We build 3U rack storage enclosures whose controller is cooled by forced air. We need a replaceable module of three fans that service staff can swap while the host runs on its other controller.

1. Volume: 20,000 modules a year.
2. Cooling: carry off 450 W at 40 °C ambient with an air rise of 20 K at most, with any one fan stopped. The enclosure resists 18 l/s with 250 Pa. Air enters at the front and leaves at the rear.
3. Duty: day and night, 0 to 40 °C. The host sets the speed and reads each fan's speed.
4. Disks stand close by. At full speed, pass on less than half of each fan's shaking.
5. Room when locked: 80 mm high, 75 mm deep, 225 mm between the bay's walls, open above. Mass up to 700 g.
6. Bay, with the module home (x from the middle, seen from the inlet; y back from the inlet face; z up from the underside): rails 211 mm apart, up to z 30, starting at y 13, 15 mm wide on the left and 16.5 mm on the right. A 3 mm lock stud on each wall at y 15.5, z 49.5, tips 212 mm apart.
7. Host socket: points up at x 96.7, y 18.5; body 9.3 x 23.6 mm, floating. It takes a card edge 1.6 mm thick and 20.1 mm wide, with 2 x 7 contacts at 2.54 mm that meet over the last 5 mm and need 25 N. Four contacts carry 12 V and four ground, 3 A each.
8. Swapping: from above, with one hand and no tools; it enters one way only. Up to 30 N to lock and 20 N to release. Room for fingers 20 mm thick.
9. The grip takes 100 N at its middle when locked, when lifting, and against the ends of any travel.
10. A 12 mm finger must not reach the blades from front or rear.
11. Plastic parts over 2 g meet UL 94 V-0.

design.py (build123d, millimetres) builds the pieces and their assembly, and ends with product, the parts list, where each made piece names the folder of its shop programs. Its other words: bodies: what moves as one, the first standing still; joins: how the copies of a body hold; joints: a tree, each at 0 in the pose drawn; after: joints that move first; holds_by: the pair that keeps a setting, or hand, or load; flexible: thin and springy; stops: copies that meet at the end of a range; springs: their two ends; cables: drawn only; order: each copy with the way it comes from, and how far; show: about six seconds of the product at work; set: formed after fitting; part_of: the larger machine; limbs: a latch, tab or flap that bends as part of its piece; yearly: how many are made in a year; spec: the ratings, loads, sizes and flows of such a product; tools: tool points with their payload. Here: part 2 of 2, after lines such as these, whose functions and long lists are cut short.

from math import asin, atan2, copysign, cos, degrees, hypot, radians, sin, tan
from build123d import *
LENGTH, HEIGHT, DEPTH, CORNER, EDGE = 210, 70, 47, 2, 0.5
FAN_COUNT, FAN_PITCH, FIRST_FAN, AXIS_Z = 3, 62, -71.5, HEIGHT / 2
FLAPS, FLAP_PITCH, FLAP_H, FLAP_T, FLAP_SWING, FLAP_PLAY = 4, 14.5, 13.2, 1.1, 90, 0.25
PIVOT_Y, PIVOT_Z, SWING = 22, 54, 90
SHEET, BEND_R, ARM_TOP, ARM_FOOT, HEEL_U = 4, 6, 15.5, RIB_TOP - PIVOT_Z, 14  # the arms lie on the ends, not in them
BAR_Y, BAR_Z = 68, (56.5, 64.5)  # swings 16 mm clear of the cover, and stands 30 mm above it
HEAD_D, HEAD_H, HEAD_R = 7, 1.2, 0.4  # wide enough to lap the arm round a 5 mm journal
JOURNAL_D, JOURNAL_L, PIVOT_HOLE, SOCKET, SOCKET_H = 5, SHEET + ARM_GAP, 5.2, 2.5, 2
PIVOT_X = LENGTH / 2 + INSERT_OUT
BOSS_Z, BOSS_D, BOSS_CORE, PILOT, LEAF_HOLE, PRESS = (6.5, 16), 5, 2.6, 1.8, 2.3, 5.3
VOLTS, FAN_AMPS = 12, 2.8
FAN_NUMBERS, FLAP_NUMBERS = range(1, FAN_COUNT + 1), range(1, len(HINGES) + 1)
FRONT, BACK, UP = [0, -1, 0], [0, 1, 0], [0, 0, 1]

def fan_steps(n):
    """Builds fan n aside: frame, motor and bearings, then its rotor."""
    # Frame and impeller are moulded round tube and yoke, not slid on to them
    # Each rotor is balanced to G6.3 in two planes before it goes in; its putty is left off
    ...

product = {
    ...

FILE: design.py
    # The shell is moulded round its inserts
    "order": [{"put": ["Front shell-1"]},
              {"put": ["Insert-1"], "from": [-1, 0, 0], "travel": 8},
              {"put": ["Insert-2"], "from": [1, 0, 0], "travel": 8},
              {"group": "board", "steps": [{"put": ["Junction board-1"]},
                                           {"put": [f"Lead connector-{n}" for n in FAN_NUMBERS], "from": [-1, 0, 0], "travel": 10}]},
              {"put": ["@board"], "from": BACK, "travel": DEPTH},
              *[step for n in FAN_NUMBERS for step in (fan_steps(n), {"put": [f"@fan {n}"], "from": BACK, "travel": DEPTH})],
              {"group": "cover", "steps": [{"put": ["Rear cover-1"]},
                                           {"put": ["Air seal-1"], "from": FRONT, "travel": 15},
                                           *[{"put": [f"Flap-{n}"], "from": BACK, "travel": 5} for n in FLAP_NUMBERS]]},
              {"put": ["@cover"], "from": BACK, "travel": 15},
              {"put": ["Catch-1"], "from": BACK, "travel": 10},
              {"put": ["Catch screw-1", "Catch screw-2"], "from": BACK, "travel": 10},
              {"put": ["Handle-1"], "from": BACK, "travel": 70},
              {"put": ["Wave washer-1", "Wave washer-2"], "from": UP, "travel": 25},
              {"put": ["Pivot screw-1"], "from": [-1, 0, 0], "travel": 9},
              {"put": ["Pivot screw-2"], "from": [1, 0, 0], "travel": 9},
              {"put": ["Label-1"], "from": UP, "travel": 5}],
    "show": [{"move": {"catch": PRESS}, "seconds": 0.4},
             {"move": {"handle": SWING}, "seconds": 1},
             {"move": {"handle": 0}, "seconds": 1},
             {"move": {"catch": 0}, "seconds": 0.3},
             {"move": {**{f"fan {n}": 360 for n in FAN_NUMBERS}, **{f"flap {n}": FLAP_SWING for n in FLAP_NUMBERS}}, "seconds": 1},
             {"move": {f"fan {n}": 1440 for n in FAN_NUMBERS}, "seconds": 2.5, "steady": True}],
    "spec": {"size": [2 * (PIVOT_X + JOURNAL_L + HEAD_H), BAR_Y + SHEET, HEIGHT], "grams": 610, "volts": VOLTS, "watts": round(FAN_COUNT * VOLTS * FAN_AMPS),
             "mates": [["Fan frame-1", "fan 60"]],
             "loads": [{"joint": "handle", "newtons": 100}],  # a hand's full force; the card edge goes in with 25 N at most
             "swap": {"pull": UP, "grip": "Handle-1", "release": "catch", "tools": False},
             "air": {"in": FRONT, "watts": 450, "rise": 17, "inlet": 40},  # two fans at half their free flow, the third behind its shut flaps
             "amps": {"Junction board-1": round(FAN_COUNT * FAN_AMPS, 1)}},
}
